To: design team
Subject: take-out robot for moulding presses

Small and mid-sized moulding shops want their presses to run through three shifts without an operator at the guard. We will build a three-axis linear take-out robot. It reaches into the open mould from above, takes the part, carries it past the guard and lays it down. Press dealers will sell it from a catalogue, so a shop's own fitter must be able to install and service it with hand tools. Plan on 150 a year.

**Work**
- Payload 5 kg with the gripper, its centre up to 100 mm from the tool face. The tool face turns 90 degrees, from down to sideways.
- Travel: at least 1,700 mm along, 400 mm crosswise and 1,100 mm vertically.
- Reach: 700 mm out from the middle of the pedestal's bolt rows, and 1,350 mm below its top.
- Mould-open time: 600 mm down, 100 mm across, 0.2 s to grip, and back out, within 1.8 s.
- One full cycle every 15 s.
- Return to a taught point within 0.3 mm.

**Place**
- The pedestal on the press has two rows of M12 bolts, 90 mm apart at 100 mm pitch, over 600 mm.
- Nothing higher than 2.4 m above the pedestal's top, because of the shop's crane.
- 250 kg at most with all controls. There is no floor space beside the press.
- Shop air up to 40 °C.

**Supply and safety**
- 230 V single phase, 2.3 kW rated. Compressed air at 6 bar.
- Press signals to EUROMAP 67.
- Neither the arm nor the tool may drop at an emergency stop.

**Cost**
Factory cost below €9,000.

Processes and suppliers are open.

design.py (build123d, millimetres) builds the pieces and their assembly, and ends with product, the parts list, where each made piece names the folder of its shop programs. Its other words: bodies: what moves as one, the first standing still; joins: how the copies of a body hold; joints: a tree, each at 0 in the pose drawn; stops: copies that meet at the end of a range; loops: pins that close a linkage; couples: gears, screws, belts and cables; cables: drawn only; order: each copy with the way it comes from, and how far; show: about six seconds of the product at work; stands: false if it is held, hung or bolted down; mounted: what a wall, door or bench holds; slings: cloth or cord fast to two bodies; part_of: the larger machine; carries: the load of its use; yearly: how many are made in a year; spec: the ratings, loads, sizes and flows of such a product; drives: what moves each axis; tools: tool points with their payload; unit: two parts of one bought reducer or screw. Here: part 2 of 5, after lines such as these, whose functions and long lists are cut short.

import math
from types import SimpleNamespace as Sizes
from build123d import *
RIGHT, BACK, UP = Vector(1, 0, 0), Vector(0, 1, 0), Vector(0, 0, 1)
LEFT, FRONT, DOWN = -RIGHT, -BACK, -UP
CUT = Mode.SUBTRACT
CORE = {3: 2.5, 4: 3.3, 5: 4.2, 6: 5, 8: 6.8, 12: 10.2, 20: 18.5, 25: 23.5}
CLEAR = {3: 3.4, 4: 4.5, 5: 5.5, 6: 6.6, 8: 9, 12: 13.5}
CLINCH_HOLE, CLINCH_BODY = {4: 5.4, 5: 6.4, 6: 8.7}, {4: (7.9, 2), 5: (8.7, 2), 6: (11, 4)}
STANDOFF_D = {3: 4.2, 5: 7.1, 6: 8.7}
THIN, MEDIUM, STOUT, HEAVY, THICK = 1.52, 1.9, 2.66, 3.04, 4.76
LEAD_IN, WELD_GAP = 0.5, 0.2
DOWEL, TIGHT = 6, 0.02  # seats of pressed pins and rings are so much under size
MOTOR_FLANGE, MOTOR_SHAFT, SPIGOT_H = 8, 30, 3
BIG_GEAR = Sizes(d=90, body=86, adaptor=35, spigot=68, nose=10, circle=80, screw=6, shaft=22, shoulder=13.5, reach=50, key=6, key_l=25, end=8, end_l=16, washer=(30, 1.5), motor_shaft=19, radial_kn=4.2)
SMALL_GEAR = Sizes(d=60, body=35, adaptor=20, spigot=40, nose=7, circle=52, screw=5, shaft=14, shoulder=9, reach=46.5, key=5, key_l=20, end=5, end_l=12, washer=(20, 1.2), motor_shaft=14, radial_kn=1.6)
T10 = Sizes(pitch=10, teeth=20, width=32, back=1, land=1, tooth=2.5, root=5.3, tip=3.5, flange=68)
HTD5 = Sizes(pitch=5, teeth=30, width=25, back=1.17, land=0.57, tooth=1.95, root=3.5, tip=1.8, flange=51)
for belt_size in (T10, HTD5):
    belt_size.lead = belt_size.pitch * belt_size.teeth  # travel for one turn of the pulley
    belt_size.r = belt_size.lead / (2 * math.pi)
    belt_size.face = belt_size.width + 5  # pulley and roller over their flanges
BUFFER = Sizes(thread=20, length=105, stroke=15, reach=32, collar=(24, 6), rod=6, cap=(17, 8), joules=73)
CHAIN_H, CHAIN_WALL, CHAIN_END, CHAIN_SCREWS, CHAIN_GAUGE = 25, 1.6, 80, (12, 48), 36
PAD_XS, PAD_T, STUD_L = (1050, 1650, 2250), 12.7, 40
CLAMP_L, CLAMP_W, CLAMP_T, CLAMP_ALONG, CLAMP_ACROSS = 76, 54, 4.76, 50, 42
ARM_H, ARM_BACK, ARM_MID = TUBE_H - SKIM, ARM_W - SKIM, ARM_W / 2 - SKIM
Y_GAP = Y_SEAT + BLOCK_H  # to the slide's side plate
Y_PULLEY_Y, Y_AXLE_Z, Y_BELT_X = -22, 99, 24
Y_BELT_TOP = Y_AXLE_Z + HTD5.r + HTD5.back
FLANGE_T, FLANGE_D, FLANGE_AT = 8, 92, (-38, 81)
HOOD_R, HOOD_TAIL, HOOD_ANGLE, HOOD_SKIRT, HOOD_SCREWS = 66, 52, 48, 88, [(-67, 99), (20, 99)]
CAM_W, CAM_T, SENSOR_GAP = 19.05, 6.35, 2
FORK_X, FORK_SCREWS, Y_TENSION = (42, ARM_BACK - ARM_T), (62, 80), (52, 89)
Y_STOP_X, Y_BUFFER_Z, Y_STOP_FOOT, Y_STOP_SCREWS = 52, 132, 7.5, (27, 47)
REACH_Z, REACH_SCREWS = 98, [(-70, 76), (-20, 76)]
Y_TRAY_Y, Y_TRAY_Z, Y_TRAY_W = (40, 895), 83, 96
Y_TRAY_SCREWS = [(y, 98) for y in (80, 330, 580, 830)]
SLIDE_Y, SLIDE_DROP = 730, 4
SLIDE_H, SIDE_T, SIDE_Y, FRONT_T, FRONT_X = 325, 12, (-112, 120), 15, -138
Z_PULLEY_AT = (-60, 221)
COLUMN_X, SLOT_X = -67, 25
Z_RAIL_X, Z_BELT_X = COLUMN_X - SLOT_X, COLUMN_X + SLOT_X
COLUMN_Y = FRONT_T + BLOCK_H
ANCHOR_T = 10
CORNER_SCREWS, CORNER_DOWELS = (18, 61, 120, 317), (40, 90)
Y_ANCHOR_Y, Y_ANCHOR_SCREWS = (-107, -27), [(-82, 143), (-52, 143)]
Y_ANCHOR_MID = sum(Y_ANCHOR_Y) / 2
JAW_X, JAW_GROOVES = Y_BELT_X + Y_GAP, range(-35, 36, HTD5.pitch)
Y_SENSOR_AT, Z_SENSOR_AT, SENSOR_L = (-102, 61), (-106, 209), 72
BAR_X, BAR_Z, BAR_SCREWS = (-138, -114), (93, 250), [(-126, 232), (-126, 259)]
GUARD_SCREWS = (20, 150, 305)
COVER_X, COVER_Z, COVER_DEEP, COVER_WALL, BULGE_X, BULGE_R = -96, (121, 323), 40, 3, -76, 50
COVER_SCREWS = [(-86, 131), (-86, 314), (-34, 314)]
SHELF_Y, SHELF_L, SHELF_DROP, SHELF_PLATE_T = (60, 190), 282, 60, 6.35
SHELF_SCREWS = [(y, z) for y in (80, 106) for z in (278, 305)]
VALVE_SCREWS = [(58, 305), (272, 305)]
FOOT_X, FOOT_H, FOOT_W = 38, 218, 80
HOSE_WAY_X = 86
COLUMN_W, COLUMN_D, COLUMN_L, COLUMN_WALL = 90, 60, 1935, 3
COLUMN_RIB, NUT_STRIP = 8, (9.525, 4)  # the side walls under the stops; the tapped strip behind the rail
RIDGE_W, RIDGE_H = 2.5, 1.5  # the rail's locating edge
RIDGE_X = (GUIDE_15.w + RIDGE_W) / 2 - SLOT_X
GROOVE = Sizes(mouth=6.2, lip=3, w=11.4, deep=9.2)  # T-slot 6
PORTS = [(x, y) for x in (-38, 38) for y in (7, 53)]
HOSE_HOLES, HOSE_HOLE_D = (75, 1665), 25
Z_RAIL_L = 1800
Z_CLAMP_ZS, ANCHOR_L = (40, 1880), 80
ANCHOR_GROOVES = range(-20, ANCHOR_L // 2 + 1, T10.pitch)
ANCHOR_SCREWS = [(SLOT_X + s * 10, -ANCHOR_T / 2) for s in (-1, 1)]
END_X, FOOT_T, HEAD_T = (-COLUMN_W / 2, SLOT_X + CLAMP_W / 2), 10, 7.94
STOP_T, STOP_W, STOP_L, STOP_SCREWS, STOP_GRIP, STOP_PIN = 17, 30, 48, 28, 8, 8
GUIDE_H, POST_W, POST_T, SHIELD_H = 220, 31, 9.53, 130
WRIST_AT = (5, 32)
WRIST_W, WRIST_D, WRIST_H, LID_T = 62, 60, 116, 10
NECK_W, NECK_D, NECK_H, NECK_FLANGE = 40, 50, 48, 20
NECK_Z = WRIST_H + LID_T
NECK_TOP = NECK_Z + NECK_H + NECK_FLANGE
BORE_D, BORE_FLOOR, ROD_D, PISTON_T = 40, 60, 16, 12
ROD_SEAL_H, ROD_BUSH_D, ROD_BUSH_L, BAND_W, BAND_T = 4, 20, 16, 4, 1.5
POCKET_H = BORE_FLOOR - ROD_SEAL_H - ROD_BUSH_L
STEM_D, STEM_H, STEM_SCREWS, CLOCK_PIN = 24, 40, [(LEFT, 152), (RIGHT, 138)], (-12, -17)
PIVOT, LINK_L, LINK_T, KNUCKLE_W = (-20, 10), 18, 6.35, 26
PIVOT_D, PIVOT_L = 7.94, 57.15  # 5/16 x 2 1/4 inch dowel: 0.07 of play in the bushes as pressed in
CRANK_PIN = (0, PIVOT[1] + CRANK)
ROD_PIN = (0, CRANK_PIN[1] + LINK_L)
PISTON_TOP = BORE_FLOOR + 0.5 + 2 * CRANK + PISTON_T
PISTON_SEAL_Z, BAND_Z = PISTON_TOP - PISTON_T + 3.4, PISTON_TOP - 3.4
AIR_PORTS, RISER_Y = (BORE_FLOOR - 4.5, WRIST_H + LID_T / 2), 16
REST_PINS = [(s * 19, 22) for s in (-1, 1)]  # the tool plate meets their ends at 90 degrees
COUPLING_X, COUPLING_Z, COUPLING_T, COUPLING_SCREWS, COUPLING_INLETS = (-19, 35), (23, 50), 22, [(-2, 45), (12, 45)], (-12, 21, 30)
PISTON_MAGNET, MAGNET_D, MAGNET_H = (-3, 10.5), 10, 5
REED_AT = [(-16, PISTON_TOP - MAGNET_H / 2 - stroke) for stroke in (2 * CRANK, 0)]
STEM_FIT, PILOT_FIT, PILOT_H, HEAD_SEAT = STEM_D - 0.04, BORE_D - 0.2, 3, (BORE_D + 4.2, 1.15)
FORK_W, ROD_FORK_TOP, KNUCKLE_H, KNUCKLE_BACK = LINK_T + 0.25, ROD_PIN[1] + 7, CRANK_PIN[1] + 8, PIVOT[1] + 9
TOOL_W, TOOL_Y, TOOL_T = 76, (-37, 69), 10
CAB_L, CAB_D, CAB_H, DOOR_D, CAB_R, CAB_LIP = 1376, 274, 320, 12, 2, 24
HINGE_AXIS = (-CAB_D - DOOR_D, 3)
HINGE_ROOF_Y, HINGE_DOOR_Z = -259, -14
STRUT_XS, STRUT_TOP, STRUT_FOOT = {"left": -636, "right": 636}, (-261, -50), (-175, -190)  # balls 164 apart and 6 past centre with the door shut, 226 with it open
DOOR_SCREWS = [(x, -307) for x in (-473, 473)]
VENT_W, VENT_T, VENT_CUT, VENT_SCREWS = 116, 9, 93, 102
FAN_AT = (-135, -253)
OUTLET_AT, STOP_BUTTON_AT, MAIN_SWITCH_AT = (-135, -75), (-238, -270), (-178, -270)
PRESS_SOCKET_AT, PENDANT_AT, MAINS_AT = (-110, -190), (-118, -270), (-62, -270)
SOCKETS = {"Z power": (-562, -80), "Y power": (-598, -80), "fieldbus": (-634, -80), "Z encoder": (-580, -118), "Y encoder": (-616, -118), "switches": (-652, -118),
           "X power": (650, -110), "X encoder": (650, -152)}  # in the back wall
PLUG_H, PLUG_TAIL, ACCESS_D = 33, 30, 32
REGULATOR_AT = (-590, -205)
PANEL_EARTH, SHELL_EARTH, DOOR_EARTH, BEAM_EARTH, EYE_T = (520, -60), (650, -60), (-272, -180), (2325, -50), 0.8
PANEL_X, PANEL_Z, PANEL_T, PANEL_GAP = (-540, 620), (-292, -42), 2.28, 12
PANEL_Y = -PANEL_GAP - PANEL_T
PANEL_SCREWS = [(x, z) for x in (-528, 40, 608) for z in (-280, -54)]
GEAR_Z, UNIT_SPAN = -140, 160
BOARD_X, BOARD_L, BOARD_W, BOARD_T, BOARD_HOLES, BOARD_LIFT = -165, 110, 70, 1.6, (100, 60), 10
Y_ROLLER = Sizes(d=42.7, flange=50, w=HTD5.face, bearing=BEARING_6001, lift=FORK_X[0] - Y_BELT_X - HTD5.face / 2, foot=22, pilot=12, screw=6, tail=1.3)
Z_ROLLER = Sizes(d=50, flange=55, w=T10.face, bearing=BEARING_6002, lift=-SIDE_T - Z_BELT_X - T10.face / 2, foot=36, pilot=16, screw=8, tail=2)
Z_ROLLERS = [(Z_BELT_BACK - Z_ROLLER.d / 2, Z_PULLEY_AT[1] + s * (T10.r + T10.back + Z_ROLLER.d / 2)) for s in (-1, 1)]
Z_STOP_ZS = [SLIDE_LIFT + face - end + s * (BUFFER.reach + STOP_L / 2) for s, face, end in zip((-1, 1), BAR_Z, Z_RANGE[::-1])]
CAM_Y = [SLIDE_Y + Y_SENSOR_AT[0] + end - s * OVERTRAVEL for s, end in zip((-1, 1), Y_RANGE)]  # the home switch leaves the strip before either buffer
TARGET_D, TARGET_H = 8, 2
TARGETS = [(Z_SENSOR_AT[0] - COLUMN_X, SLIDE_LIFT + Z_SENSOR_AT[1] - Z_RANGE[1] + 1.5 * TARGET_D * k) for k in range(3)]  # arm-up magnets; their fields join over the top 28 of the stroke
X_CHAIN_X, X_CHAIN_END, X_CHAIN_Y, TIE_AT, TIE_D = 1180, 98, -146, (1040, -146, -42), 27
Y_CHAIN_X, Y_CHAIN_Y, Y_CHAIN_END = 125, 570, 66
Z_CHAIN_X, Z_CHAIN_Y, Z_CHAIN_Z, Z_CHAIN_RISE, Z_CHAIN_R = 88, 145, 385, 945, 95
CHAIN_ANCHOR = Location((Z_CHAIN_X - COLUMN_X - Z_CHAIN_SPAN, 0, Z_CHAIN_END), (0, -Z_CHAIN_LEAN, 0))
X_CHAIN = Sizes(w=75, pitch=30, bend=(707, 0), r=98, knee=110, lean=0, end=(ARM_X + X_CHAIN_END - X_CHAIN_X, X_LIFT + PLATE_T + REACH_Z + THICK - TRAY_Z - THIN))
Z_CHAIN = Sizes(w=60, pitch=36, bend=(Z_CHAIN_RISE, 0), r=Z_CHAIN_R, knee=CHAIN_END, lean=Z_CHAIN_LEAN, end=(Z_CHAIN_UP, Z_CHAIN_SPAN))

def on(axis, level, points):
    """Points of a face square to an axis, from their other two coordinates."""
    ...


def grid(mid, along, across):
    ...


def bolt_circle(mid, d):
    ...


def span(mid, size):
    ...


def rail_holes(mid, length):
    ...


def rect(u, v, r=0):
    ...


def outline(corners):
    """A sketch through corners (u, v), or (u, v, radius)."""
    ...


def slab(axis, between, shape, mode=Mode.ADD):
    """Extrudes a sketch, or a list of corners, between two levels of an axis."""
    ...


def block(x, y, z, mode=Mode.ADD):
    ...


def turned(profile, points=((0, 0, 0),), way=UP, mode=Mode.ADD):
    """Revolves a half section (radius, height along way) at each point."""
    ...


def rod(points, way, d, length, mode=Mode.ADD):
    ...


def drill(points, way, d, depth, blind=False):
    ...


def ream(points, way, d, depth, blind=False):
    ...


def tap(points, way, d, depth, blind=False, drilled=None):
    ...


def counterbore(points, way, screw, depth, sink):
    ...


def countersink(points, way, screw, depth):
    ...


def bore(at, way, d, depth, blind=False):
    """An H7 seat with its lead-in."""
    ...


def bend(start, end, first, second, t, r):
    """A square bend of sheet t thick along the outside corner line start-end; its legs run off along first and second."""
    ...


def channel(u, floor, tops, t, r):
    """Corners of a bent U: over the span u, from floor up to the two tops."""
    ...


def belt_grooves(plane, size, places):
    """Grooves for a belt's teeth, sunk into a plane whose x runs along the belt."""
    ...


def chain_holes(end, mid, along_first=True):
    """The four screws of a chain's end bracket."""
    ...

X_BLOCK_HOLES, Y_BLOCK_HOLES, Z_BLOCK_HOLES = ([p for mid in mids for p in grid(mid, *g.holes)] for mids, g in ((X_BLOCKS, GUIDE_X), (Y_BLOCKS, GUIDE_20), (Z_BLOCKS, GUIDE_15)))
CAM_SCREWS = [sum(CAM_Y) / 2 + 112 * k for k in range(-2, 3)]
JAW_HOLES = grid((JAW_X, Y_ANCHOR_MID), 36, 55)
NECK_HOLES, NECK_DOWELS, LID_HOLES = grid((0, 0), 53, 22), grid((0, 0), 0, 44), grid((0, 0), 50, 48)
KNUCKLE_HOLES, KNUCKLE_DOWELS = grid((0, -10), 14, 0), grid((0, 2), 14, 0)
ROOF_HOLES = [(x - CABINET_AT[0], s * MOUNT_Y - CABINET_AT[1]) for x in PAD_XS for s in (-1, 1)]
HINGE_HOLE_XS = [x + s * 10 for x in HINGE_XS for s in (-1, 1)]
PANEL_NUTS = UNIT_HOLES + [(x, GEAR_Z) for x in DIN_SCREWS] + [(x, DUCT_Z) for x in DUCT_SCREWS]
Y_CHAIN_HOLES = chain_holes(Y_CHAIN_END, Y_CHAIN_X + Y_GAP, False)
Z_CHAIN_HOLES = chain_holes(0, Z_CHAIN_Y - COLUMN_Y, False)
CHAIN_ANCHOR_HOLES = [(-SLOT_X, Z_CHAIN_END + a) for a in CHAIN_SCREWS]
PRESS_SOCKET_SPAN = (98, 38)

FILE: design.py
def hood_edge(inset):
    """The hood's side line: a level tail, a bend, a short slope, and an arc about the pulley down to the arm."""
    def polar(r, angle, about=Vector(Y_PULLEY_Y, Y_AXLE_Z)):
        return about + Vector(r, 0).rotate(Axis.Z, angle)

    last = 180 - math.degrees(math.asin((ARM_H + 1 - Y_AXLE_Z) / (HOOD_R - THIN)))
    knee = polar(4, HOOD_ANGLE - 90, polar(HOOD_R + 3, HOOD_ANGLE))
    a, b, c = polar(3 + inset, 270, knee), polar(3 + inset, 180 + HOOD_ANGLE, knee), polar(HOOD_R - inset, HOOD_ANGLE)
    start, end = Vector(HOOD_TAIL, a.Y), polar(HOOD_R - inset, last)
    Line(start, a)
    ThreePointArc(a, polar(3 + inset, 250, knee), b)
    Line(b, c)
    ThreePointArc(c, polar(HOOD_R - inset, 100), end)
    return start, end


def make_hood_band():
    with BuildPart() as band:
        with BuildSketch() as section:
            with BuildLine():
                for outer, inner in zip(hood_edge(0), hood_edge(THIN)):
                    Line(outer, inner)
            make_face()
        slab("x", (-FLANGE_T - THIN, ARM_BACK), section.sketch)
    return band.part


def make_hood_cheek():
    with BuildPart() as cheek:
        with BuildSketch() as side:
            with BuildLine():
                start, end = hood_edge(THIN)
                Polyline(end, (end.X, HOOD_SKIRT), (HOOD_TAIL - 20, HOOD_SKIRT), (HOOD_TAIL, ARM_H), start)
            make_face()
            with Locations((Y_PULLEY_Y, Y_AXLE_Z - 10)):
                SlotCenterToCenter(20, SMALL_GEAR.d + 4, rotation=90, mode=CUT)
        slab("x", (-FLANGE_T - THIN, -FLANGE_T), side.sketch)
        drill(on("x", -FLANGE_T, HOOD_SCREWS), LEFT, CLEAR[5], THIN)
    return cheek.part


def make_hood_back():
    with BuildPart() as back:
        with BuildSketch() as side:
            with BuildLine():
                start, end = hood_edge(THIN)
                Polyline(end, (HOOD_TAIL, end.Y), start)
            make_face()
        slab("x", (ARM_BACK - THIN, ARM_BACK), side.sketch)
    return back.part


def make_cam_strip():
    with BuildPart() as strip:
        block((-CAM_T, 0), CAM_Y, span(ARM_H / 2, CAM_W))
        countersink(on("x", -CAM_T, [(y, ARM_H / 2) for y in CAM_SCREWS]), RIGHT, 4, CAM_T)
    return strip.part


def make_tension_block():  # carries the Y roller inside the arm's tip
    thick = FORK_X[1] - FORK_X[0]
    with BuildPart() as fork:
        slab("x", FORK_X, rect(span(0, 36), (52, 107), 3))
        block((FORK_X[1] - 4, FORK_X[1]), span(0, 36), (92, 108), CUT)  # clears the tube's corner
        bore((FORK_X[0], 0, Y_AXLE_Z), RIGHT, Y_ROLLER.pilot, 3, blind=True)
        counterbore([(FORK_X[1] - 4, 0, Y_AXLE_Z)], LEFT, 6, thick - 4, thick - 4 - 10)
        tap(on("x", FORK_X[1], [(0, z) for z in FORK_SCREWS]), LEFT, 6, 12, blind=True)
        tap(on("y", 18, [Y_TENSION]), FRONT, 5, 18, blind=True)
    return fork.part


def make_y_stop():  # the buffer goes in over the heads of its screws
    axis, thread_l, heel = Y_BUFFER_Z - ARM_H, 18, Y_STOP_SCREWS[1] + 10
    top = axis + 14
    with BuildPart() as stop:
        slab("x", span(0, 28), rect((0, heel), (0, top), 1))
        drill([(0, heel, axis)], FRONT, BUFFER.thread + 0.5, heel - thread_l, blind=True)
        drill([(0, y, top) for y in Y_STOP_SCREWS], DOWN, 15.5, top - Y_STOP_FOOT, blind=True)  # ways for screw and countersink
        countersink([(0, y, Y_STOP_FOOT) for y in Y_STOP_SCREWS], DOWN, 6, Y_STOP_FOOT)
        tap([(0, 0, axis)], BACK, BUFFER.thread, thread_l)
    return stop.part


def make_x_chain_arm():
    t, edge, tip = THICK, X_CHAIN_Y - X_CHAIN.w / 2 - 10, 196
    top = REACH_Z + t
    with BuildPart() as arm:
        slab("z", (REACH_Z, top), [(15, edge + 2 * t), (tip, edge + 2 * t), (tip, -100, 5), (150, -50, 10), (150, 0, 5), (ARM_BACK + 2 * t, 0), (ARM_BACK + 2 * t, -106, 3), (15, edge + 18, 3)])
        bend((15, edge, REACH_Z), (tip, edge, REACH_Z), BACK, UP, t, t)
        block((15, tip), (edge, edge + t), (top + t, REACH_Z + 27))
        bend((ARM_BACK, -88, top), (ARM_BACK, 0, top), RIGHT, DOWN, t, t)
        block((ARM_BACK, ARM_BACK + t), (-88, 0), (62, REACH_Z - t))
        block((ARM_BACK, ARM_BACK + 3 * t), (-94, -88), (REACH_Z, top), CUT)  # bend relief
        drill(on("x", ARM_BACK, REACH_SCREWS), RIGHT, CLEAR[6], t)
        drill(on("z", top, chain_holes(X_CHAIN_END, X_CHAIN_Y)), DOWN, CLEAR[5], t)
    return arm.part


def make_y_chain_tray():
    with BuildPart() as tray:
        slab("y", Y_TRAY_Y, channel((ARM_BACK, ARM_BACK + Y_TRAY_W), Y_TRAY_Z, (141, 114), MEDIUM, 2))
        drill(on("x", ARM_BACK, Y_TRAY_SCREWS), RIGHT, CLEAR[5], MEDIUM)
        drill(on("x", ARM_BACK + Y_TRAY_W, [(y, z + 1) for y, z in Y_TRAY_SCREWS]), LEFT, 14, MEDIUM)  # ways for the driver
        drill(on("z", Y_TRAY_Z, chain_holes(Y_CHAIN_Y, Y_CHAIN_X, False)), UP, CLEAR[5], MEDIUM)
    return tray.part


# ======== Vertical slide
def make_side_plate():
    shoulder = Z_PULLEY_AT[1] + 52
    with BuildPart() as plate:
        slab("x", (-SIDE_T, 0), [(SIDE_Y[0], 0, 2), (SIDE_Y[1], 0, 2), (SIDE_Y[1], SLIDE_H, 2), (-COVER_DEEP - 2, SLIDE_H, 6), (-COVER_DEEP - 2, shoulder, 12), (SIDE_Y[0], shoulder, 52)])
        bore((0, *Z_PULLEY_AT), LEFT, BIG_GEAR.spigot, SIDE_T)
        for at in Z_ROLLERS:
            bore((-SIDE_T, *at), RIGHT, Z_ROLLER.pilot, 3, blind=True)
        counterbore(on("x", -SIDE_T, Y_BLOCK_HOLES), RIGHT, 5, SIDE_T, 6)
        counterbore(on("x", -SIDE_T, Y_ANCHOR_SCREWS), RIGHT, 6, SIDE_T, 6)
        drill(on("x", -SIDE_T, bolt_circle(Z_PULLEY_AT, BIG_GEAR.circle) + [(FRONT_T / 2, z) for z in CORNER_SCREWS]), RIGHT, CLEAR[6], SIDE_T)
        drill(on("x", -SIDE_T, Z_ROLLERS), RIGHT, CLEAR[Z_ROLLER.screw], SIDE_T)
        ream(on("x", -SIDE_T, [(FRONT_T / 2, z) for z in CORNER_DOWELS]), RIGHT, DOWEL + 0.02, SIDE_T)
        drill(on("x", -SIDE_T, [Y_SENSOR_AT]), RIGHT, 8.5, SIDE_T)
        tap(on("x", -SIDE_T, SHELF_SCREWS), RIGHT, 5, SIDE_T)
    return plate.part


def make_front_plate():
    with BuildPart() as plate:
        block((FRONT_X, -SIDE_T), (0, FRONT_T), (0, SLIDE_H))
        slab("y", (0, FRONT_T), rect((-68, 10), span(Z_PULLEY_AT[1], 176), 6), CUT)  # window for the rollers
        slab("y", (0, FRONT_T), rect(span(Z_RAIL_X, 13), (-20, 20), 6), CUT)  # way for the grease gun
        counterbore(on("y", 0, Z_BLOCK_HOLES), BACK, 4, FRONT_T, 5)
        drill(on("y", 0, BAR_SCREWS), BACK, CLEAR[8], FRONT_T)
        drill(on("y", 0, [Z_SENSOR_AT]), BACK, 8.5, FRONT_T)
        tap(on("y", 0, COVER_SCREWS), BACK, 4, 10, blind=True)
        tap(on("x", -SIDE_T, [(FRONT_T / 2, z) for z in CORNER_SCREWS]), LEFT, 6, 14.5, blind=True, drilled=16.5)
        ream(on("x", -SIDE_T, [(FRONT_T / 2, z) for z in CORNER_DOWELS]), LEFT, DOWEL - TIGHT, 11, blind=True)
        tap(on("x", FRONT_X, [(FRONT_T / 2, z) for z in GUARD_SCREWS]), RIGHT, 4, 9, blind=True)
    return plate.part


def make_side_guard():
    with BuildPart() as guard:
        slab("x", (FRONT_X - STOUT, FRONT_X), rect((0, 80), (0, SLIDE_H), 2))
        drill(on("x", FRONT_X, [(FRONT_T / 2, z) for z in GUARD_SCREWS]), LEFT, CLEAR[4], STOUT)
    return guard.part


Z_BUFFER_AT = (sum(BAR_X) / 2, COLUMN_Y + COLUMN_D / 2)


def make_stop_bar():  # a spine with a lug for each Z buffer
    (low, high), lug, spine, tip, top = BAR_Z, 20, 45, Z_BUFFER_AT[1] + 16, BAR_SCREWS[1][1] + 11
    with BuildPart() as bar:
        slab("x", BAR_X, [(FRONT_T, low, 1), (tip, low, 1), (tip, low + lug, 1), (spine, low + lug, 9), (spine, high - lug, 9), (tip, high - lug, 1), (tip, high, 1), (spine, high, 9), (spine, top, 1), (FRONT_T, top, 1)])
        tap(on("y", FRONT_T, BAR_SCREWS), BACK, 8, 18, blind=True)
        tap([(*Z_BUFFER_AT, low)], UP, BUFFER.thread, lug)
        tap([(*Z_BUFFER_AT, high)], DOWN, BUFFER.thread, lug)
    return bar.part


Y_ANCHOR_Z = Y_BELT_TOP + SLIDE_DROP
JAW_TOP, JAW_T, Y_ANCHOR_H = Y_ANCHOR_Z - HTD5.back - HTD5.land, 6.5, 22


def make_y_belt_anchor():
    low, step = Y_ANCHOR_Z, Y_ANCHOR_Z + Y_ANCHOR_H
    with BuildPart() as anchor:
        block((0, Y_GAP + Y_STOP_X + 9), Y_ANCHOR_Y, (low, step))
        block((0, 26), Y_ANCHOR_Y, (step, step + 16))
        drill(on("z", step, JAW_HOLES), DOWN, CLEAR[4], Y_ANCHOR_H)
        tap(on("x", 0, Y_ANCHOR_SCREWS), RIGHT, 6, 16, blind=True)
    return anchor.part


def make_y_belt_jaw():
    with BuildPart() as jaw:
        slab("z", (JAW_TOP - JAW_T, JAW_TOP), rect(span(JAW_X, 46), span(Y_ANCHOR_MID, 75), 2))
        belt_grooves(Plane((JAW_X, Y_ANCHOR_MID, JAW_TOP), BACK, UP), HTD5, JAW_GROOVES)
        tap(on("z", JAW_TOP, JAW_HOLES), DOWN, 4, JAW_T)
    return jaw.part


def cover_body(inset):
    """The Z cover's outer form, or the room in it: a box over the rollers and a bulge over the pulley."""
    y, z = Z_PULLEY_AT
    r, flare = BULGE_R - inset, math.radians(20)
    with BuildPart() as box:
        block((COVER_X + inset, 0), (inset - COVER_DEEP, 10), (COVER_Z[0] + inset, COVER_Z[1] - inset))
        fillet([e for e in box.edges() if e.center().X < -1 and e.center().Y < 9], 7 - inset)
    with BuildPart() as bulge:
        with BuildSketch(Plane.YZ):
            with BuildLine():
                touch = [(y - r * math.sin(flare), z + s * r * math.cos(flare)) for s in (-1, 1)]
                feet = [(-15, b + s * (-15 - a) * math.tan(flare)) for s, (a, b) in zip((-1, 1), touch)]
                ThreePointArc(touch[0], (y - r, z), touch[1])
                Polyline(touch[1], feet[1], feet[0], touch[0])
            make_face()
        extrude(amount=-BULGE_X - inset, dir=LEFT)
        fillet([e for e in bulge.edges().group_by(Axis.X)[0] if e.center().Y < -16], 14 - inset)
    with BuildPart() as whole:
        add([box.part, bulge.part])
        fillet([e for e in whole.edges() if abs(e.center().Y + COVER_DEEP - inset) < 0.01 and BULGE_X - 1 < e.center().X < -1 and abs(e.center().Z - z) < 70], 8 + inset)
    return whole.part


def make_z_pulley_cover():
    outside, room = cover_body(0), cover_body(COVER_WALL)
    with BuildPart() as cover:
        add(outside)
        add(room, mode=CUT)
        block((-SIDE_T - 0.3, 10), (-200, 20), (0, 400), CUT)
        block((-200, 10), (0, 20), (0, 400), CUT)
        rod(on("y", 0, COVER_SCREWS), FRONT, 13, COVER_DEEP - 2)
        counterbore(on("y", -COVER_DEEP, COVER_SCREWS), BACK, 4, COVER_DEEP, 3)
    return cover.part


def make_shelf_plate():
    with BuildPart() as plate:
        slab("x", (0, SHELF_PLATE_T), rect((SHELF_Y[0] - 3, SIDE_Y[1]), (SLIDE_H - SHELF_DROP - 3, SLIDE_H), 2))
        drill(on("x", 0, SHELF_SCREWS), RIGHT, CLEAR[5], SHELF_PLATE_T)
    return plate.part


def make_chain_shelf():
    t, root, top, low = STOUT, SHELF_PLATE_T, SLIDE_H, SLIDE_H - SHELF_DROP
    with BuildPart() as shelf:
        slab("z", (top - t, top), [(root, SHELF_Y[0] + 2 * t), (255, SHELF_Y[0] + 2 * t), (255, 100, 10), (195, SHELF_Y[1], 10), (25, SHELF_Y[1], 5), (25, 135, 5), (14, SIDE_Y[1] - 2), (root, SIDE_Y[1] - 2)])
        bend((root, SHELF_Y[0], top), (255, SHELF_Y[0], top), BACK, DOWN, t, t)
        slab("y", (SHELF_Y[0], SHELF_Y[0] + t), [(root, top - 2 * t), (255, top - 2 * t), (SHELF_L, top - 12, 3), (SHELF_L, low, 3), (root, low)])
        drill([(HOSE_WAY_X, Z_CHAIN_Y, top)], DOWN, HOSE_HOLE_D, t)
        drill(on("y", SHELF_Y[0], VALVE_SCREWS), BACK, CLEAR[4], t)
        drill(on("z", top, Y_CHAIN_HOLES), DOWN, CLINCH_HOLE[5], t)
    return shelf.part


FOOT_WEB = Z_CHAIN_X + CHAIN_H / 2


def make_chain_foot():
    t, back, (near, far), top = MEDIUM, FOOT_WEB + MEDIUM, span(Z_CHAIN_Y, FOOT_W), SLIDE_H + FOOT_H
    with BuildPart() as foot:
        block((FOOT_WEB, back), (near + 2 * t, far - 2 * t), (SLIDE_H, top))
        for y, way in ((near, BACK), (far, FRONT)):
            bend((back, y, SLIDE_H), (back, y, top), way, LEFT, t, t)
            slab("y", (y, y + way.Y * t), [(back - 2 * t, SLIDE_H), (back - 2 * t, top), (back - 10, top, 2), (FOOT_X, SLIDE_H + 30, 3), (FOOT_X, SLIDE_H)])
        drill(on("x", FOOT_WEB, chain_holes(Z_CHAIN_Z, Z_CHAIN_Y, False)), RIGHT, CLEAR[5], t)
    return foot.part


# ======== Vertical arm
def column_section():
    """Extrusion with four T-slots, a rib in each side, an edge for the rail, a screw port in each corner and a hollow for the hoses."""
    w, d, boss, half = COLUMN_W / 2, COLUMN_D / 2, GROOVE.deep + 2.5, GROOVE.w / 2 + 2.5
    quarter = [(w - COLUMN_RIB, half, 2), (w - COLUMN_WALL, half, 1), (w - COLUMN_WALL, d - boss, 1), (SLOT_X - half, d - boss, 2), (SLOT_X - half, d - COLUMN_WALL, 1)]
    side = [(x, -y, r) for x, y, r in quarter[::-1]] + quarter
    hollow = outline([(x, d + y, r) for x, y, r in side + [(-x, -y, r) for x, y, r in side]])
    mouths = [Location((s * SLOT_X, y), turn) for s in (-1, 1) for y, turn in ((0, 0), (COLUMN_D, 180))]
    with BuildSketch() as section:
        RectangleRounded(COLUMN_W, COLUMN_D, 2, align=(Align.CENTER, Align.MIN))
        with Locations((RIDGE_X, 0)):
            Rectangle(RIDGE_W, 2 * RIDGE_H)
        add(hollow, mode=CUT)
        with Locations(mouths):
            Rectangle(GROOVE.mouth, 2 * GROOVE.lip + 1, mode=CUT)
            with Locations((0, (GROOVE.lip + GROOVE.deep) / 2)):
                RectangleRounded(GROOVE.w, GROOVE.deep - GROOVE.lip, 0.4, mode=CUT)
        with Locations(PORTS):
            Circle(CORE[6] / 2, mode=CUT)
    return section.sketch


def make_vertical_profile():
    with BuildPart() as profile:
        extrude(column_section(), amount=COLUMN_L, dir=UP)
        tap(on("z", 0, PORTS), UP, 6, 18, blind=True)
        tap(on("z", COLUMN_L, PORTS), DOWN, 6, 18, blind=True)
        drill(on("y", COLUMN_D, [(0, z) for z in HOSE_HOLES]), FRONT, HOSE_HOLE_D, COLUMN_WALL)
        drill(on("y", 0, TARGETS), BACK, TARGET_D + 0.1, TARGET_H, blind=True)
        for z in Z_STOP_ZS:
            tap(on("x", -COLUMN_W / 2, grid((COLUMN_D / 2, z), 0, STOP_SCREWS)), RIGHT, 5, COLUMN_RIB)
            ream([(-COLUMN_W / 2, COLUMN_D / 2, z)], RIGHT, STOP_PIN - TIGHT, COLUMN_RIB)
    return profile.part


def make_nut_strip():  # two lie end to end in the rail's T-slot, from the profile's lower end up
    length = Z_RAIL_L / 2
    with BuildPart() as strip:
        block(span(-SLOT_X, NUT_STRIP[0]), (GROOVE.lip, GROOVE.lip + NUT_STRIP[1]), (0, length))
        tap([(-SLOT_X, GROOVE.lip, z) for z in rail_holes(length / 2, length)], BACK, 4, NUT_STRIP[1])
    return strip.part


def belt_anchor(left, way):
    """A toothed plate about z = 0; the belt leaves it upward (way 1) or downward (-1), and two screws hold its far end."""
    block((left, END_X[1]), (-ANCHOR_T, 0), span(0, ANCHOR_L))
    belt_grooves(Plane((SLOT_X, -ANCHOR_T, 0), UP * way, FRONT), T10, ANCHOR_GROOVES)
    tap(on("y", -ANCHOR_T, grid((SLOT_X, 0), CLAMP_ACROSS, CLAMP_ALONG)), BACK, 5, ANCHOR_T)
    tap(on("z", -way * ANCHOR_L / 2, ANCHOR_SCREWS), UP * way, 5, 13.5, blind=True, drilled=15)


def make_lower_belt_anchor():
    with BuildPart() as anchor:
        belt_anchor(SLOT_X - CLAMP_W / 2, 1)
    return anchor.part


def make_upper_belt_anchor():
    with BuildPart() as anchor:
        belt_anchor(-38, -1)
        block(span(RIDGE_X, 6), (-RIDGE_H - 0.5, 0), span(0, ANCHOR_L), CUT)
        drill(on("y", -ANCHOR_T, grid((-SLOT_X, 0), 0, CLAMP_ALONG)), BACK, CLEAR[5], ANCHOR_T)
    return anchor.part


def make_arm_stop():
    with BuildPart() as stop:
        with BuildSketch():
            RectangleRounded(STOP_L, STOP_W, 2)
        extrude(amount=STOP_T)
        counterbore(on("z", STOP_T, grid((0, 0), STOP_SCREWS, 0)), DOWN, 5, STOP_T, STOP_T - STOP_GRIP)
        ream([(0, 0, 0)], UP, STOP_PIN + 0.02, 9, blind=True)  # its dowel takes the blow
    return stop.part


def make_foot_plate():
    with BuildPart() as plate:
        slab("z", (-FOOT_T, 0), rect(END_X, (-13, COLUMN_D + 2), 2))
        countersink(on("z", -FOOT_T, PORTS), UP, 6, FOOT_T)
        countersink(on("z", -FOOT_T, ANCHOR_SCREWS), UP, 5, FOOT_T)
        tap(on("z", -FOOT_T, [(x + WRIST_AT[0], y + WRIST_AT[1]) for x, y in NECK_HOLES]), UP, 6, FOOT_T)
        ream(on("z", -FOOT_T, [(x + WRIST_AT[0], y + WRIST_AT[1]) for x, y in NECK_DOWELS]), UP, DOWEL + 0.02, FOOT_T)
    return plate.part


GUIDE_Y, HEAD_FRONT = span(Z_CHAIN_Y - COLUMN_Y, Z_CHAIN.w + 6), -17


def make_head_plate():
    (left, right), back, near = END_X, COLUMN_D + 4, GUIDE_Y[0]
    with BuildPart() as plate:
        slab("z", (0, HEAD_T), [(left - 2, HEAD_FRONT, 1), (right, HEAD_FRONT, 1), (right, back, 3), (left + POST_W + 8, back, 4), (left + POST_W + 3, near, 4), (left + 10, near, 2), (left + 10, near + 18, 3), (left - 2, near + 18, 3)])
        drill(on("z", HEAD_T, PORTS), DOWN, CLEAR[6], HEAD_T)
        drill(on("z", HEAD_T, ANCHOR_SCREWS), DOWN, CLEAR[5], HEAD_T)
    return plate.part


def make_head_shield():
    left, right = END_X
    with BuildPart() as shield:
        slab("y", (HEAD_FRONT, HEAD_FRONT + THICK), [(left - 1, 0), (right - 1, 0), (right - 1, 24, 3), (left + 4, SHIELD_H, 2), (left - 1, SHIELD_H, 2)])
    return shield.part


def make_guide_post():  # with the chain guide, it keeps the Z chain's loop from swaying
    left, right = END_X[0], END_X[0] + POST_W
    with BuildPart() as post:
        slab("y", (GUIDE_Y[0] - POST_T, GUIDE_Y[0]), [(left, 0), (right, 0), (right, GUIDE_H, 3), (left, GUIDE_H, 3)])
    return post.part


def make_chain_guide():  # clear of the chain's back over the whole stroke
    t, left, near, far = THICK, END_X[0], GUIDE_Y[0], GUIDE_Y[1] + THICK
    low, top, r = 30, 105, 7.5
    with BuildPart() as guide:
        slab("x", (left, left + t), [(near, 0), (near + 15, 0), (far - 18, low), (far - r - t, low), (far - r - t, top), (far - 18, top), (near + 11, low + 5), (near, low + 5)])
        bend((left, far, low), (left, far, top), FRONT, RIGHT, t, r)
        block((left + r + t, left + POST_W), (far - t, far), (low, top))
    return guide.part


def make_chain_anchor():  # about the chain's end, with z along its bracket
    t, face, toe = STOUT, CHAIN_H / 2, -38
    with BuildPart() as anchor:
        slab("z", (0, sum(CHAIN_SCREWS)), [(toe, COLUMN_D), (face + t, COLUMN_D, 2 * t), (face + t, GUIDE_Y[1]), (face, GUIDE_Y[1]), (face, COLUMN_D + t, t), (toe, COLUMN_D + t)])
        drill([(CHAIN_ANCHOR.inverse() * Pos(p)).position for p in on("y", COLUMN_D, CHAIN_ANCHOR_HOLES)], BACK, CLEAR[5], t)
        drill(on("x", face, Z_CHAIN_HOLES), RIGHT, CLEAR[5], t)
    return anchor.part


# ======== Wrist
def make_wrist_neck():
    with BuildPart() as neck:
        with BuildSketch(Plane.XY.offset(NECK_Z)):
            RectangleRounded(NECK_W, NECK_D, 3)
        extrude(amount=NECK_H)
        with BuildSketch(Plane.XY.offset(NECK_TOP)):
            RectangleRounded(68, 64, 3)
        extrude(amount=-NECK_FLANGE)
        bore((0, 0, NECK_Z), UP, STEM_D, STEM_H + 1, blind=True)
        counterbore(on("z", NECK_Z + NECK_H, NECK_HOLES), UP, 6, NECK_FLANGE, 9)
        ream(on("z", NECK_Z, [CLOCK_PIN]), UP, DOWEL - TIGHT, 10, blind=True)
        ream(on("z", NECK_TOP, NECK_DOWELS), DOWN, DOWEL - TIGHT, 8, blind=True)
        for way, z in STEM_SCREWS:
            drill([(way.X * NECK_W / 2, 0, z)], -way, CLEAR[6], 10)
    return neck.part


def make_cylinder_head():
    pilot, stem = PILOT_FIT / 2, STEM_FIT / 2
    with BuildPart() as head:
        with BuildSketch(Plane.XY.offset(WRIST_H)):
            RectangleRounded(WRIST_W, WRIST_D, 2)
        extrude(amount=LID_T)
        turned([(0, 0), (pilot, 0), (pilot, PILOT_H - 0.3), (pilot - 0.3, PILOT_H), (0, PILOT_H)], [(0, 0, WRIST_H)], DOWN)
        turned([(0, 0), (stem, 0), (stem, STEM_H - 0.3), (stem - 0.3, STEM_H), (0, STEM_H)], [(0, 0, NECK_Z)])
        counterbore(on("z", NECK_Z, LID_HOLES), DOWN, 5, LID_T, 5.5)
        ream(on("z", NECK_Z, [CLOCK_PIN]), DOWN, DOWEL + 0.02, 5.5, blind=True)
        for way, z in STEM_SCREWS:
            tap([(way.X * STEM_D / 2, 0, z)], -way, 6, 15, blind=True)
        tap([(0, WRIST_D / 2, AIR_PORTS[1])], FRONT, 5, 6, blind=True, drilled=15.5)
        drill([(0, RISER_Y, WRIST_H - PILOT_H)], UP, 3, 8, blind=True)
    return head.part


NOSE_R, MOUTH_H, KNUCKLE_GAP = 12, 26, span(0, KNUCKLE_W + 1)
LINK_ROOM = rect(KNUCKLE_GAP, (-22, 25), 8.5)

def make_wrist_body():
    with BuildPart() as body:
        with BuildSketch():
            RectangleRounded(WRIST_W, WRIST_D, 2)
        extrude(amount=WRIST_H)
        slab("x", span(0, WRIST_W), [(-WRIST_D / 2, 0, NOSE_R), (WRIST_D, 0), (WRIST_D, WRIST_H), (-WRIST_D / 2, WRIST_H)], Mode.INTERSECT)  # the tool plate swings round this edge
        slab("z", (0, POCKET_H), LINK_ROOM, CUT)
        block(KNUCKLE_GAP, (-WRIST_D, 0), (0, MOUTH_H), CUT)
        rod([(0, 0, WRIST_H)], DOWN, *HEAD_SEAT, CUT)  # seat of the head's O-ring
        bore((0, 0, WRIST_H - HEAD_SEAT[1]), DOWN, BORE_D, WRIST_H - HEAD_SEAT[1] - BORE_FLOOR, blind=True)
        bore((0, 0, BORE_FLOOR), DOWN, ROD_D + 6, ROD_SEAL_H, blind=True)
        ream([(0, 0, BORE_FLOOR - ROD_SEAL_H)], DOWN, ROD_BUSH_D, ROD_BUSH_L)
        drill([(0, RISER_Y, BORE_FLOOR)], DOWN, 5, 4.5, blind=True)
        tap([(0, WRIST_D / 2, AIR_PORTS[0])], FRONT, 5, 6, blind=True, drilled=14)
        tap(on("z", WRIST_H, LID_HOLES), DOWN, 5, 13, blind=True)
        ream(on("x", WRIST_W / 2, [PIVOT]), LEFT, 12, WRIST_W)
        tap(on("x", WRIST_W / 2, [CRANK_PIN]), LEFT, 8, WRIST_W / 2 - KNUCKLE_GAP[1])  # way for the crank pin, plugged
        tap(on("x", WRIST_W / 2, [ROD_PIN]), LEFT, 8, 13, blind=True, drilled=(WRIST_W - ROD_BUSH_D) / 2 + 1)  # oil well of the rod's bush, plugged
        ream(on("y", -WRIST_D / 2, REST_PINS), BACK, DOWEL - TIGHT, 14, blind=True)
        tap(on("y", WRIST_D / 2, COUPLING_SCREWS), FRONT, 4, 9.5, blind=True)
        tap(on("y", WRIST_D / 2, REED_AT), FRONT, 3, 6, blind=True)
    return body.part


PISTON_GROOVES = [(17.85, span(PISTON_SEAL_Z, 3.3)), (BORE_D / 2 - BAND_T - 0.03, span(BAND_Z, BAND_W + 0.2))]  # O-ring and wear band


def piston_profile():
    """Half section of piston and rod, from the rod's end to the crown. Only the wear band touches the bore."""
    rod_r, crown, low, under = ROD_D / 2 - 0.02, BORE_D / 2 - 0.2, ROD_PIN[1] - 6, PISTON_TOP - PISTON_T
    grooves = [p for floor, (start, end) in PISTON_GROOVES for p in ((crown, start), (floor, start), (floor, end), (crown, end))]
    return [(rod_r - 0.5, low), (rod_r, low + 1.5), (rod_r, under), (crown - LEAD_IN, under), (crown, under + LEAD_IN), *grooves, (crown, PISTON_TOP - LEAD_IN), (crown - LEAD_IN, PISTON_TOP)]


MAGNET_SEAT = (MAGNET_D + 0.1, MAGNET_H)


def make_piston():
    profile = piston_profile()
    with BuildPart() as piston:
        turned([(0, profile[0][1]), *profile, (0, PISTON_TOP)])
        block(span(0, FORK_W), span(0, 20), (profile[0][1], ROD_FORK_TOP), CUT)
        ream(on("x", ROD_D / 2, [ROD_PIN]), LEFT, DOWEL - TIGHT, ROD_D)
        rod([(*PISTON_MAGNET, PISTON_TOP)], DOWN, *MAGNET_SEAT, CUT)
    return piston.part


def make_wrist_link():
    with BuildPart() as link:
        with BuildSketch():
            SlotCenterPoint((LINK_L / 2, 0), (0, 0), 12)
        extrude(amount=LINK_T)
        ream(on("z", LINK_T, [(0, 0), (LINK_L, 0)]), DOWN, DOWEL + 0.03, LINK_T)
    return link.part


def make_knuckle():
    y, cy = PIVOT[0], CRANK_PIN[0]
    with BuildPart() as knuckle:
        slab("x", span(0, KNUCKLE_W), [(y - 9, 0), (cy + 8, 0), (cy + 8, KNUCKLE_H, 7.5), (cy - 8, KNUCKLE_H, 7.5), (cy - 8, KNUCKLE_BACK, 6), (y - 9, KNUCKLE_BACK, 9)])
        block(span(0, FORK_W), span(cy, 40), (KNUCKLE_BACK, KNUCKLE_H + 1), CUT)
        ream(on("x", KNUCKLE_W / 2, [PIVOT]), LEFT, PIVOT_D - TIGHT, KNUCKLE_W)
        ream(on("x", KNUCKLE_W / 2, [CRANK_PIN]), LEFT, DOWEL - TIGHT, KNUCKLE_W)
        tap(on("z", 0, KNUCKLE_HOLES), UP, 6, 12, blind=True)
        ream(on("z", 0, KNUCKLE_DOWELS), UP, DOWEL - TIGHT, 8, blind=True)
    return knuckle.part


def make_tool_plate():
    mid = sum(TOOL_Y) / 2
    with BuildPart() as plate:
        slab("z", (-TOOL_T, 0), rect(span(0, TOOL_W), TOOL_Y, 10))
        countersink(on("z", -TOOL_T, KNUCKLE_HOLES), UP, 6, TOOL_T)
        ream(on("z", -TOOL_T, KNUCKLE_DOWELS), UP, DOWEL + 0.02, TOOL_T)
        tap(on("z", -TOOL_T, grid((0, mid), 60, 90)), UP, 6, TOOL_T)  # four M6 for the gripper
        bore((0, mid, -TOOL_T), UP, 20, 4, blind=True)  # its pilot
        ream([(0, mid + 40, -TOOL_T)], UP, DOWEL + 0.02, TOOL_T)  # its dowel
    return plate.part


# ======== Cabinet
def cabinet_wrap(edge, way, back):
    """Section of roof (way -1) or floor (way 1) at the level edge, with a lip at the front and the back wall as far as back."""
    inner, lip, outer_r = edge + way * THIN, edge + way * CAB_LIP, CAB_R + THIN
    return [(0, back), (0, edge, outer_r), (-CAB_D, edge, outer_r), (-CAB_D, lip), (THIN - CAB_D, lip), (THIN - CAB_D, inner, CAB_R), (-THIN, inner, CAB_R), (-THIN, back)]


def make_cabinet_shell():
    with BuildPart() as shell:
        slab("x", span(0, CAB_L), cabinet_wrap(-CAB_H, 1, -CAB_LIP))
        drill(on("y", 0, PANEL_SCREWS), FRONT, STANDOFF_D[6], THIN)
        drill(on("y", 0, SOCKETS.values()), FRONT, 22.3, THIN)
        drill(on("z", -CAB_H, ROOF_HOLES), UP, ACCESS_D, THIN)  # ways for the driver to the roof's nuts
        drill(on("y", 0, grid(REGULATOR_AT, 28, 0)), FRONT, CLEAR[4], THIN)
        drill(on("y", 0, [SHELL_EARTH]), FRONT, CLEAR[5], THIN)
        drill(on("y", -CAB_D, DOOR_SCREWS), BACK, STANDOFF_D[5], THIN)
    return shell.part


def make_cabinet_roof():
    with BuildPart() as roof:
        slab("x", span(0, CAB_L), cabinet_wrap(0, -1, -CAB_LIP))
        drill(on("z", 0, ROOF_HOLES), DOWN, CLEAR[12], THIN)
        drill(on("z", 0, [(x, HINGE_ROOF_Y) for x in HINGE_HOLE_XS]), DOWN, CLINCH_HOLE[4], THIN)
    return roof.part


def make_roof_rib():
    with BuildPart() as rib:
        block((-PAD_T, 0), (4 - CAB_D, -4), (0, PAD_T))
    return rib.part


def end_wall(vent):
    slab("x", (0, THIN), rect((THIN - CAB_D, -THIN), (THIN - CAB_H, -THIN), CAB_R))
    slab("x", (0, THIN), rect(span(vent[0], VENT_CUT), span(vent[1], VENT_CUT), 8), CUT)
    drill(on("x", 0, grid(vent, VENT_SCREWS, VENT_SCREWS)), RIGHT, CLINCH_HOLE[4], THIN)


def make_fan_wall():
    with BuildPart() as wall:
        end_wall(FAN_AT)
    return wall.part


def make_socket_wall():
    with BuildPart() as wall:
        end_wall(OUTLET_AT)
        drill(on("x", 0, [STOP_BUTTON_AT, MAIN_SWITCH_AT, PENDANT_AT]), RIGHT, 22.3, THIN)  # IEC 60947-5-1
        drill(on("x", 0, [MAINS_AT]), RIGHT, 16.2, THIN)
        slab("x", (0, THIN), rect(span(PRESS_SOCKET_AT[0], 82), span(PRESS_SOCKET_AT[1], 42), 3), CUT)
        drill(on("x", 0, grid(PRESS_SOCKET_AT, *PRESS_SOCKET_SPAN)), RIGHT, CLEAR[4], THIN)
    return wall.part


def make_cabinet_door():
    r, face = 3, -CAB_D - DOOR_D
    edge, corner = r + THIN, r + THIN + 1
    x, z = span(0, CAB_L - 2 * corner), (corner - CAB_H, -corner)
    with BuildPart() as door:
        block(span(0, CAB_L - 2 * edge), (face, face + THIN), z)
        block(x, (face, face + THIN), (edge - CAB_H, -edge))
        for level, way in ((0, DOWN), (-CAB_H, UP)):
            bend((x[0], face, level), (x[1], face, level), way, BACK, THIN, r)
            block(x, (face + edge, -CAB_D), (level, level + way.Z * THIN))
        for side, way in ((-CAB_L / 2, RIGHT), (CAB_L / 2, LEFT)):
            bend((side, face, z[0]), (side, face, z[1]), way, BACK, THIN, r)
            block((side, side + way.X * THIN), (face + edge, -CAB_D), z)
        drill(on("y", face, DOOR_SCREWS), BACK, CLEAR[5], THIN)
        drill(on("y", face, [(u, HINGE_DOOR_Z) for u in HINGE_HOLE_XS]), BACK, CLINCH_HOLE[4], THIN)
    return door.part


def strut_lug(at, corners):
    slab("x", (-STOUT, 0), corners)
    drill(on("x", 0, [at]), LEFT, CLINCH_HOLE[6], STOUT)


def make_roof_lug():
    (y, z), front = STRUT_TOP, THIN + CAB_R + 0.5 - CAB_D
    with BuildPart() as lug:
        strut_lug(STRUT_TOP, [(front, -THIN), (front, z - 12, 8), (y + 8, z - 12, 8), (y + 70, -8, 3), (y + 70, -THIN)])
    return lug.part


def make_door_lug():  # a rib from the door's lower edge to near its hinge, with an arm for the gas spring
    (y, z), skin, low, top = STRUT_FOOT, HINGE_AXIS[0] + THIN, CAB_LIP + 6 - CAB_H, -CAB_LIP - 6
    with BuildPart() as lug:
        strut_lug(STRUT_FOOT, [(skin, low), (skin + 8, low, 3), (y + 12, z - 10, 8), (y + 12, z + 10, 8), (skin + 8, z + 80, 8), (skin + 8, top, 3), (skin, top)])
        drill(on("x", 0, [DOOR_EARTH]), LEFT, 5, STOUT)
    return lug.part


def make_backplate():
    with BuildPart() as plate:
        slab("y", (PANEL_Y, -PANEL_GAP), rect(PANEL_X, PANEL_Z, 4))
        drill(on("y", PANEL_Y, PANEL_SCREWS), BACK, CLEAR[6], PANEL_T)
        drill(on("y", PANEL_Y, grid((BOARD_X, GEAR_Z), *BOARD_HOLES)), BACK, STANDOFF_D[3], PANEL_T)
        drill(on("y", PANEL_Y, [PANEL_EARTH]), BACK, 5, PANEL_T)
        drill(on("y", PANEL_Y, PANEL_NUTS), BACK, CLINCH_HOLE[4], PANEL_T)
    return plate.part


def make_output_board():
    with BuildPart() as board:
        with BuildSketch():
            Rectangle(BOARD_L, BOARD_W)
            with GridLocations(*BOARD_HOLES, 2, 2):
                Circle(1.6, mode=CUT)
        extrude(amount=BOARD_T)
    return board.part


# ======== Bought: guides
def rail_section(g, play=0):
    w, n = g.w / 2 + play, g.waist / 2 + play
    half = [(w - g.w * 0.05, -play), (w, g.w * 0.05 - play), (w, g.h * 0.45 + play), (n, g.h * 0.58 + play), (n, g.h * 0.68 - play), (w, g.h * 0.8 - play), (w, g.h * 0.95 + play), (w - g.h * 0.05, g.h + play)]
    return half + [(-y, z) for y, z in half[::-1]]


def make_rail(g, length):
    with BuildPart() as rail:
        slab("x", span(0, length), rail_section(g))
        with Locations([(x, 0, g.h) for x in rail_holes(0, length)]):
            CounterBoreHole(g.hole / 2, g.head / 2, g.sink, g.h)
    return rail.part


def make_guide_block(g):
    with BuildPart() as steel:
        slab("x", span(0, g.steel_l), rect(span(0, g.block_w), (g.gap, g.top), 0.6))
        slab("x", span(0, g.steel_l), rail_section(g, 0.03), CUT)
        rod(on("z", g.top, grid((0, 0), *g.holes)), DOWN, g.screw, g.deep, CUT)
    return steel.part


def make_guide_wipers(g):
    """Both end caps of a block, with seals and a grease nipple."""
    with BuildPart() as caps:
        for s in (-1, 1):
            slab("x", (s * g.steel_l / 2, s * g.block_l / 2), rect(span(0, g.block_w - 1), (g.gap - 2, g.top - 1), 1))
            rod([(s * g.block_l / 2, 0, g.top - 6)], RIGHT * s, 6, 3)
        slab("x", span(0, g.block_l), rail_section(g, 0.1), CUT)
    return caps.part


# ======== Bought: motors and gearboxes. Axis z, mounting face at z = 0, shaft downward
def octagon(side, cut):
    h = side / 2
    return [(h, cut - h), (h, h - cut), (h - cut, h), (cut - h, h), (-h, h - cut), (-h, cut - h), (cut - h, -h), (h - cut, -h)]


def rotor_profile(m, play=0):
    """Shaft, magnet drum and encoder disc."""
    shaft, drum = m.shaft / 2 + play, m.side * 0.25 + 8 * play
    return [(0, -MOTOR_SHAFT), (shaft, -MOTOR_SHAFT), (shaft, 18 - play), (drum, 18 - play), (drum, m.body - 25 + play), (shaft, m.body - 25 + play), (shaft, m.body + 4 - 10 * play),
            (drum, m.body + 4 - 10 * play), (drum, m.body + 7 + 10 * play), (0, m.body + 7 + 10 * play)]


def plug_mouth(plug):
    root, way, length, _ = plug
    return Vector(root) + Vector(way).normalized() * length, Vector(way).normalized()


def make_servo(m, plugs):
    corners = bolt_circle((0, 0), m.circle)
    flute = m.circle / math.sqrt(8) - m.screw * 0.8 - 1.5
    with BuildPart() as motor:
        slab("z", (0, m.body), octagon(m.side, m.side * 0.04))
        slab("z", span(m.seam, 1), outline(octagon(m.side + 2, 1)) - outline(octagon(m.side - 1.2, m.side * 0.04)), CUT)  # seam of the rear shield
        if m.plate:
            block(span(0, m.plate[0]), (-m.side / 2 - 0.5, 0), m.plate[1])  # rating plate
        step = m.body + 0.4 * (m.length - m.body)
        slab("z", (m.body, step), octagon(m.side * 0.9 + 4, m.side * 0.2))
        turned([(0, step), (m.cap / 2, step), (m.cap / 2, m.length, 3), (0, m.length)])  # encoder cap
        for x, y in corners:  # flutes over the four screws
            slab("z", (MOTOR_FLANGE, m.length), rect(span(math.copysign(flute + 20, x), 40), span(math.copysign(flute + 20, y), 40), m.screw), CUT)
        rod([(0, 0, 0)], DOWN, m.spigot - 0.04, SPIGOT_H)
        for root, way, length, d in plugs:
            x, y, z = root
            rod([(0, 0, z)], Vector(x, y).normalized(), d * 0.9, math.hypot(x, y))  # socket
            turned([(0, -d * 0.55), (d / 2, -d * 0.55, d / 4), (d / 2, length * 0.4), (d * 0.58, length * 0.4), (d * 0.58, length * 0.62), (d * 0.4, length * 0.62), (d * 0.32, length), (0, length)], [root], Vector(way).normalized())
        turned(rotor_profile(m, 0.04), mode=CUT)
        rod(on("z", 0, corners), UP, CLEAR[m.screw], MOTOR_FLANGE, CUT)
    return motor.part


def shaft_flat(d, between, play=0, mode=CUT):
    block((d / 2 - 1.5 + play, d / 2 + 0.5), span(0, d * 0.6), between, mode)


def make_rotor(m):
    with BuildPart() as rotor:
        turned(rotor_profile(m))
        shaft_flat(m.shaft, (-MOTOR_SHAFT, -SPIGOT_H - 1))
    return rotor.part


def output_profile(g, play=0):
    """Shaft, journal and planet carrier."""
    shaft, journal, carrier = g.shaft / 2 - 0.01, g.shaft / 2 + 2.5 + play, g.d * 0.36 + play
    return [(0, -g.reach), (shaft - LEAD_IN, -g.reach), (shaft, LEAD_IN - g.reach), (shaft, -g.shoulder), (journal, -g.shoulder), (journal, g.body * 0.42 - play), (carrier, g.body * 0.42 - play), (carrier, g.body * 0.62 + play), (0, g.body * 0.62 + play)]


def input_profile(g, play=0):
    """Sun pinion and the hub that takes the motor's shaft."""
    top, sun, hub = g.body + g.adaptor, g.d * 0.08 + play, g.motor_shaft / 2 + 6 + play
    return [(0, g.body * 0.48), (sun, g.body * 0.48), (sun, top - MOTOR_SHAFT - 2 - play), (hub, top - MOTOR_SHAFT - 2 - play), (hub, top - 7 + play), (0, top - 7 + play)]


def make_gearbox(g, m):
    top, r = g.body + g.adaptor, g.d / 2
    seams = [p for z in (g.body * 0.3, g.body * 0.42) for p in ((r, z - 0.5), (r - 0.5, z), (r, z + 0.5))]
    plug = (LEFT + FRONT).normalized()
    with BuildPart() as case:
        turned([(0, -g.nose), (g.spigot / 2 - 0.02, -g.nose), (g.spigot / 2 - 0.02, 0), (r, 0), *seams, (r, g.body), (0, g.body)])
        slab("z", (g.body, top), octagon(m.side + 2, m.side * 0.05))
        rod([plug * r + UP * g.body * 0.18], -plug, g.screw + 1, 1.5, CUT)  # grease plug
        rod([(0, 0, top)], DOWN, m.spigot, SPIGOT_H + 1, CUT)
        rod([(0, 0, top)], DOWN, m.shaft + 3, 10, CUT)
        turned(output_profile(g, 0.04), mode=CUT)
        turned(input_profile(g, 0.04), mode=CUT)
        rod(on("z", 0, bolt_circle((0, 0), g.circle)), UP, g.screw, 2 * g.screw + 2, CUT)
        rod(on("z", top, bolt_circle((0, 0), m.circle)), DOWN, m.screw, 15, CUT)
    return case.part


def key_form(g, end=0, play=0, mode=Mode.ADD):  # DIN 6885 A, on the +x side of a shaft that ends at z = end
    slab("x", (g.shaft / 2 - 0.6 * g.key, g.shaft / 2 + 0.4 * g.key), rect(span(0, g.key + play), span(end + 4 + g.key_l / 2, g.key_l + play), g.key / 2 - 0.05), mode)


def make_gear_output(g):
    with BuildPart() as shaft:
        turned(output_profile(g))
        rod([(0, 0, g.body * 0.48 - 0.5)], UP, g.d * 0.16 + 1, g.body, CUT)
        key_form(g, -g.reach, 0.02, CUT)
        rod([(0, 0, -g.reach)], UP, g.end, g.end_l + 2, CUT)  # centre thread, DIN 332 D
    return shaft.part


def make_gear_input(g):
    top = g.body + g.adaptor
    with BuildPart() as sun:
        turned(input_profile(g))
        rod([(0, 0, top)], DOWN, g.motor_shaft + 0.02, MOTOR_SHAFT + 0.1, CUT)
        shaft_flat(g.motor_shaft, (top - MOTOR_SHAFT - 1, top - 7), 0.02, Mode.ADD)
    return sun.part


def make_key(g):
    with BuildPart() as key:
        key_form(g)
    return key.part


# ======== Bought: belts, pulleys, bearings, buffers, chains
def make_pulley(size, g):  # zero-backlash gaps: both flanks are those of the belt's tooth
    tips, slope = size.r - size.land, (size.root - size.tip) / 2 / size.tooth
    mouth, floor = size.root / 2 + slope, size.tip / 2 - 0.2 * slope
    gap = outline([(1, -mouth), (1, mouth), (-size.tooth - 0.2, floor), (-size.tooth - 0.2, -floor)])
    with BuildPart() as pulley:
        with BuildSketch():
            Circle(tips)
            with PolarLocations(tips, size.teeth):
                add(gap, mode=CUT)
        extrude(amount=size.face / 2 - 1.5, both=True)
        for way in (UP, DOWN):
            rod([way * (size.face / 2 - 1.5)], way, size.flange, 1.5)
        Cylinder(g.shaft / 2, size.face, mode=CUT)
        block((0, g.shaft / 2 + 0.4 * g.key + 0.3), span(0, g.key + 0.02), span(0, size.face), CUT)
    return pulley.part


def belt_teeth(size, point, count):
    """The toothed side of a belt; point(s, h) lies s along its pitch line and h outside it."""
    flank = [(-size.root / 2, 0), (-size.tip / 2, size.tooth), (size.tip / 2, size.tooth), (size.root / 2, 0)]
    return [point(k * size.pitch + u, -size.land - deep) for k in count for u, deep in flank]


def make_belt_loop(size, centres):
    """An open belt whose ends meet in the clamp, round a pulley at the origin and a roller at x = centres."""
    half = centres + size.lead / 2

    def point(s, h):
        side, s = divmod(s % (2 * half), half)
        turn = max(s - centres, 0) / size.r
        x, y = min(s, centres) + (size.r + h) * math.sin(turn), (size.r + h) * math.cos(turn)
        return (centres - x, -y) if side else (x, y)

    with BuildSketch() as back:
        SlotCenterPoint((centres / 2, 0), (0, 0), 2 * (size.r + size.back))
    teeth = Wire.make_polygon(belt_teeth(size, point, range(round(2 * half / size.pitch))))
    with BuildPart() as belt:
        extrude(Pos(0, 0, -size.width / 2) * Face(back.wire(), [teeth]), amount=size.width, dir=UP, clean=False)
    return belt.part
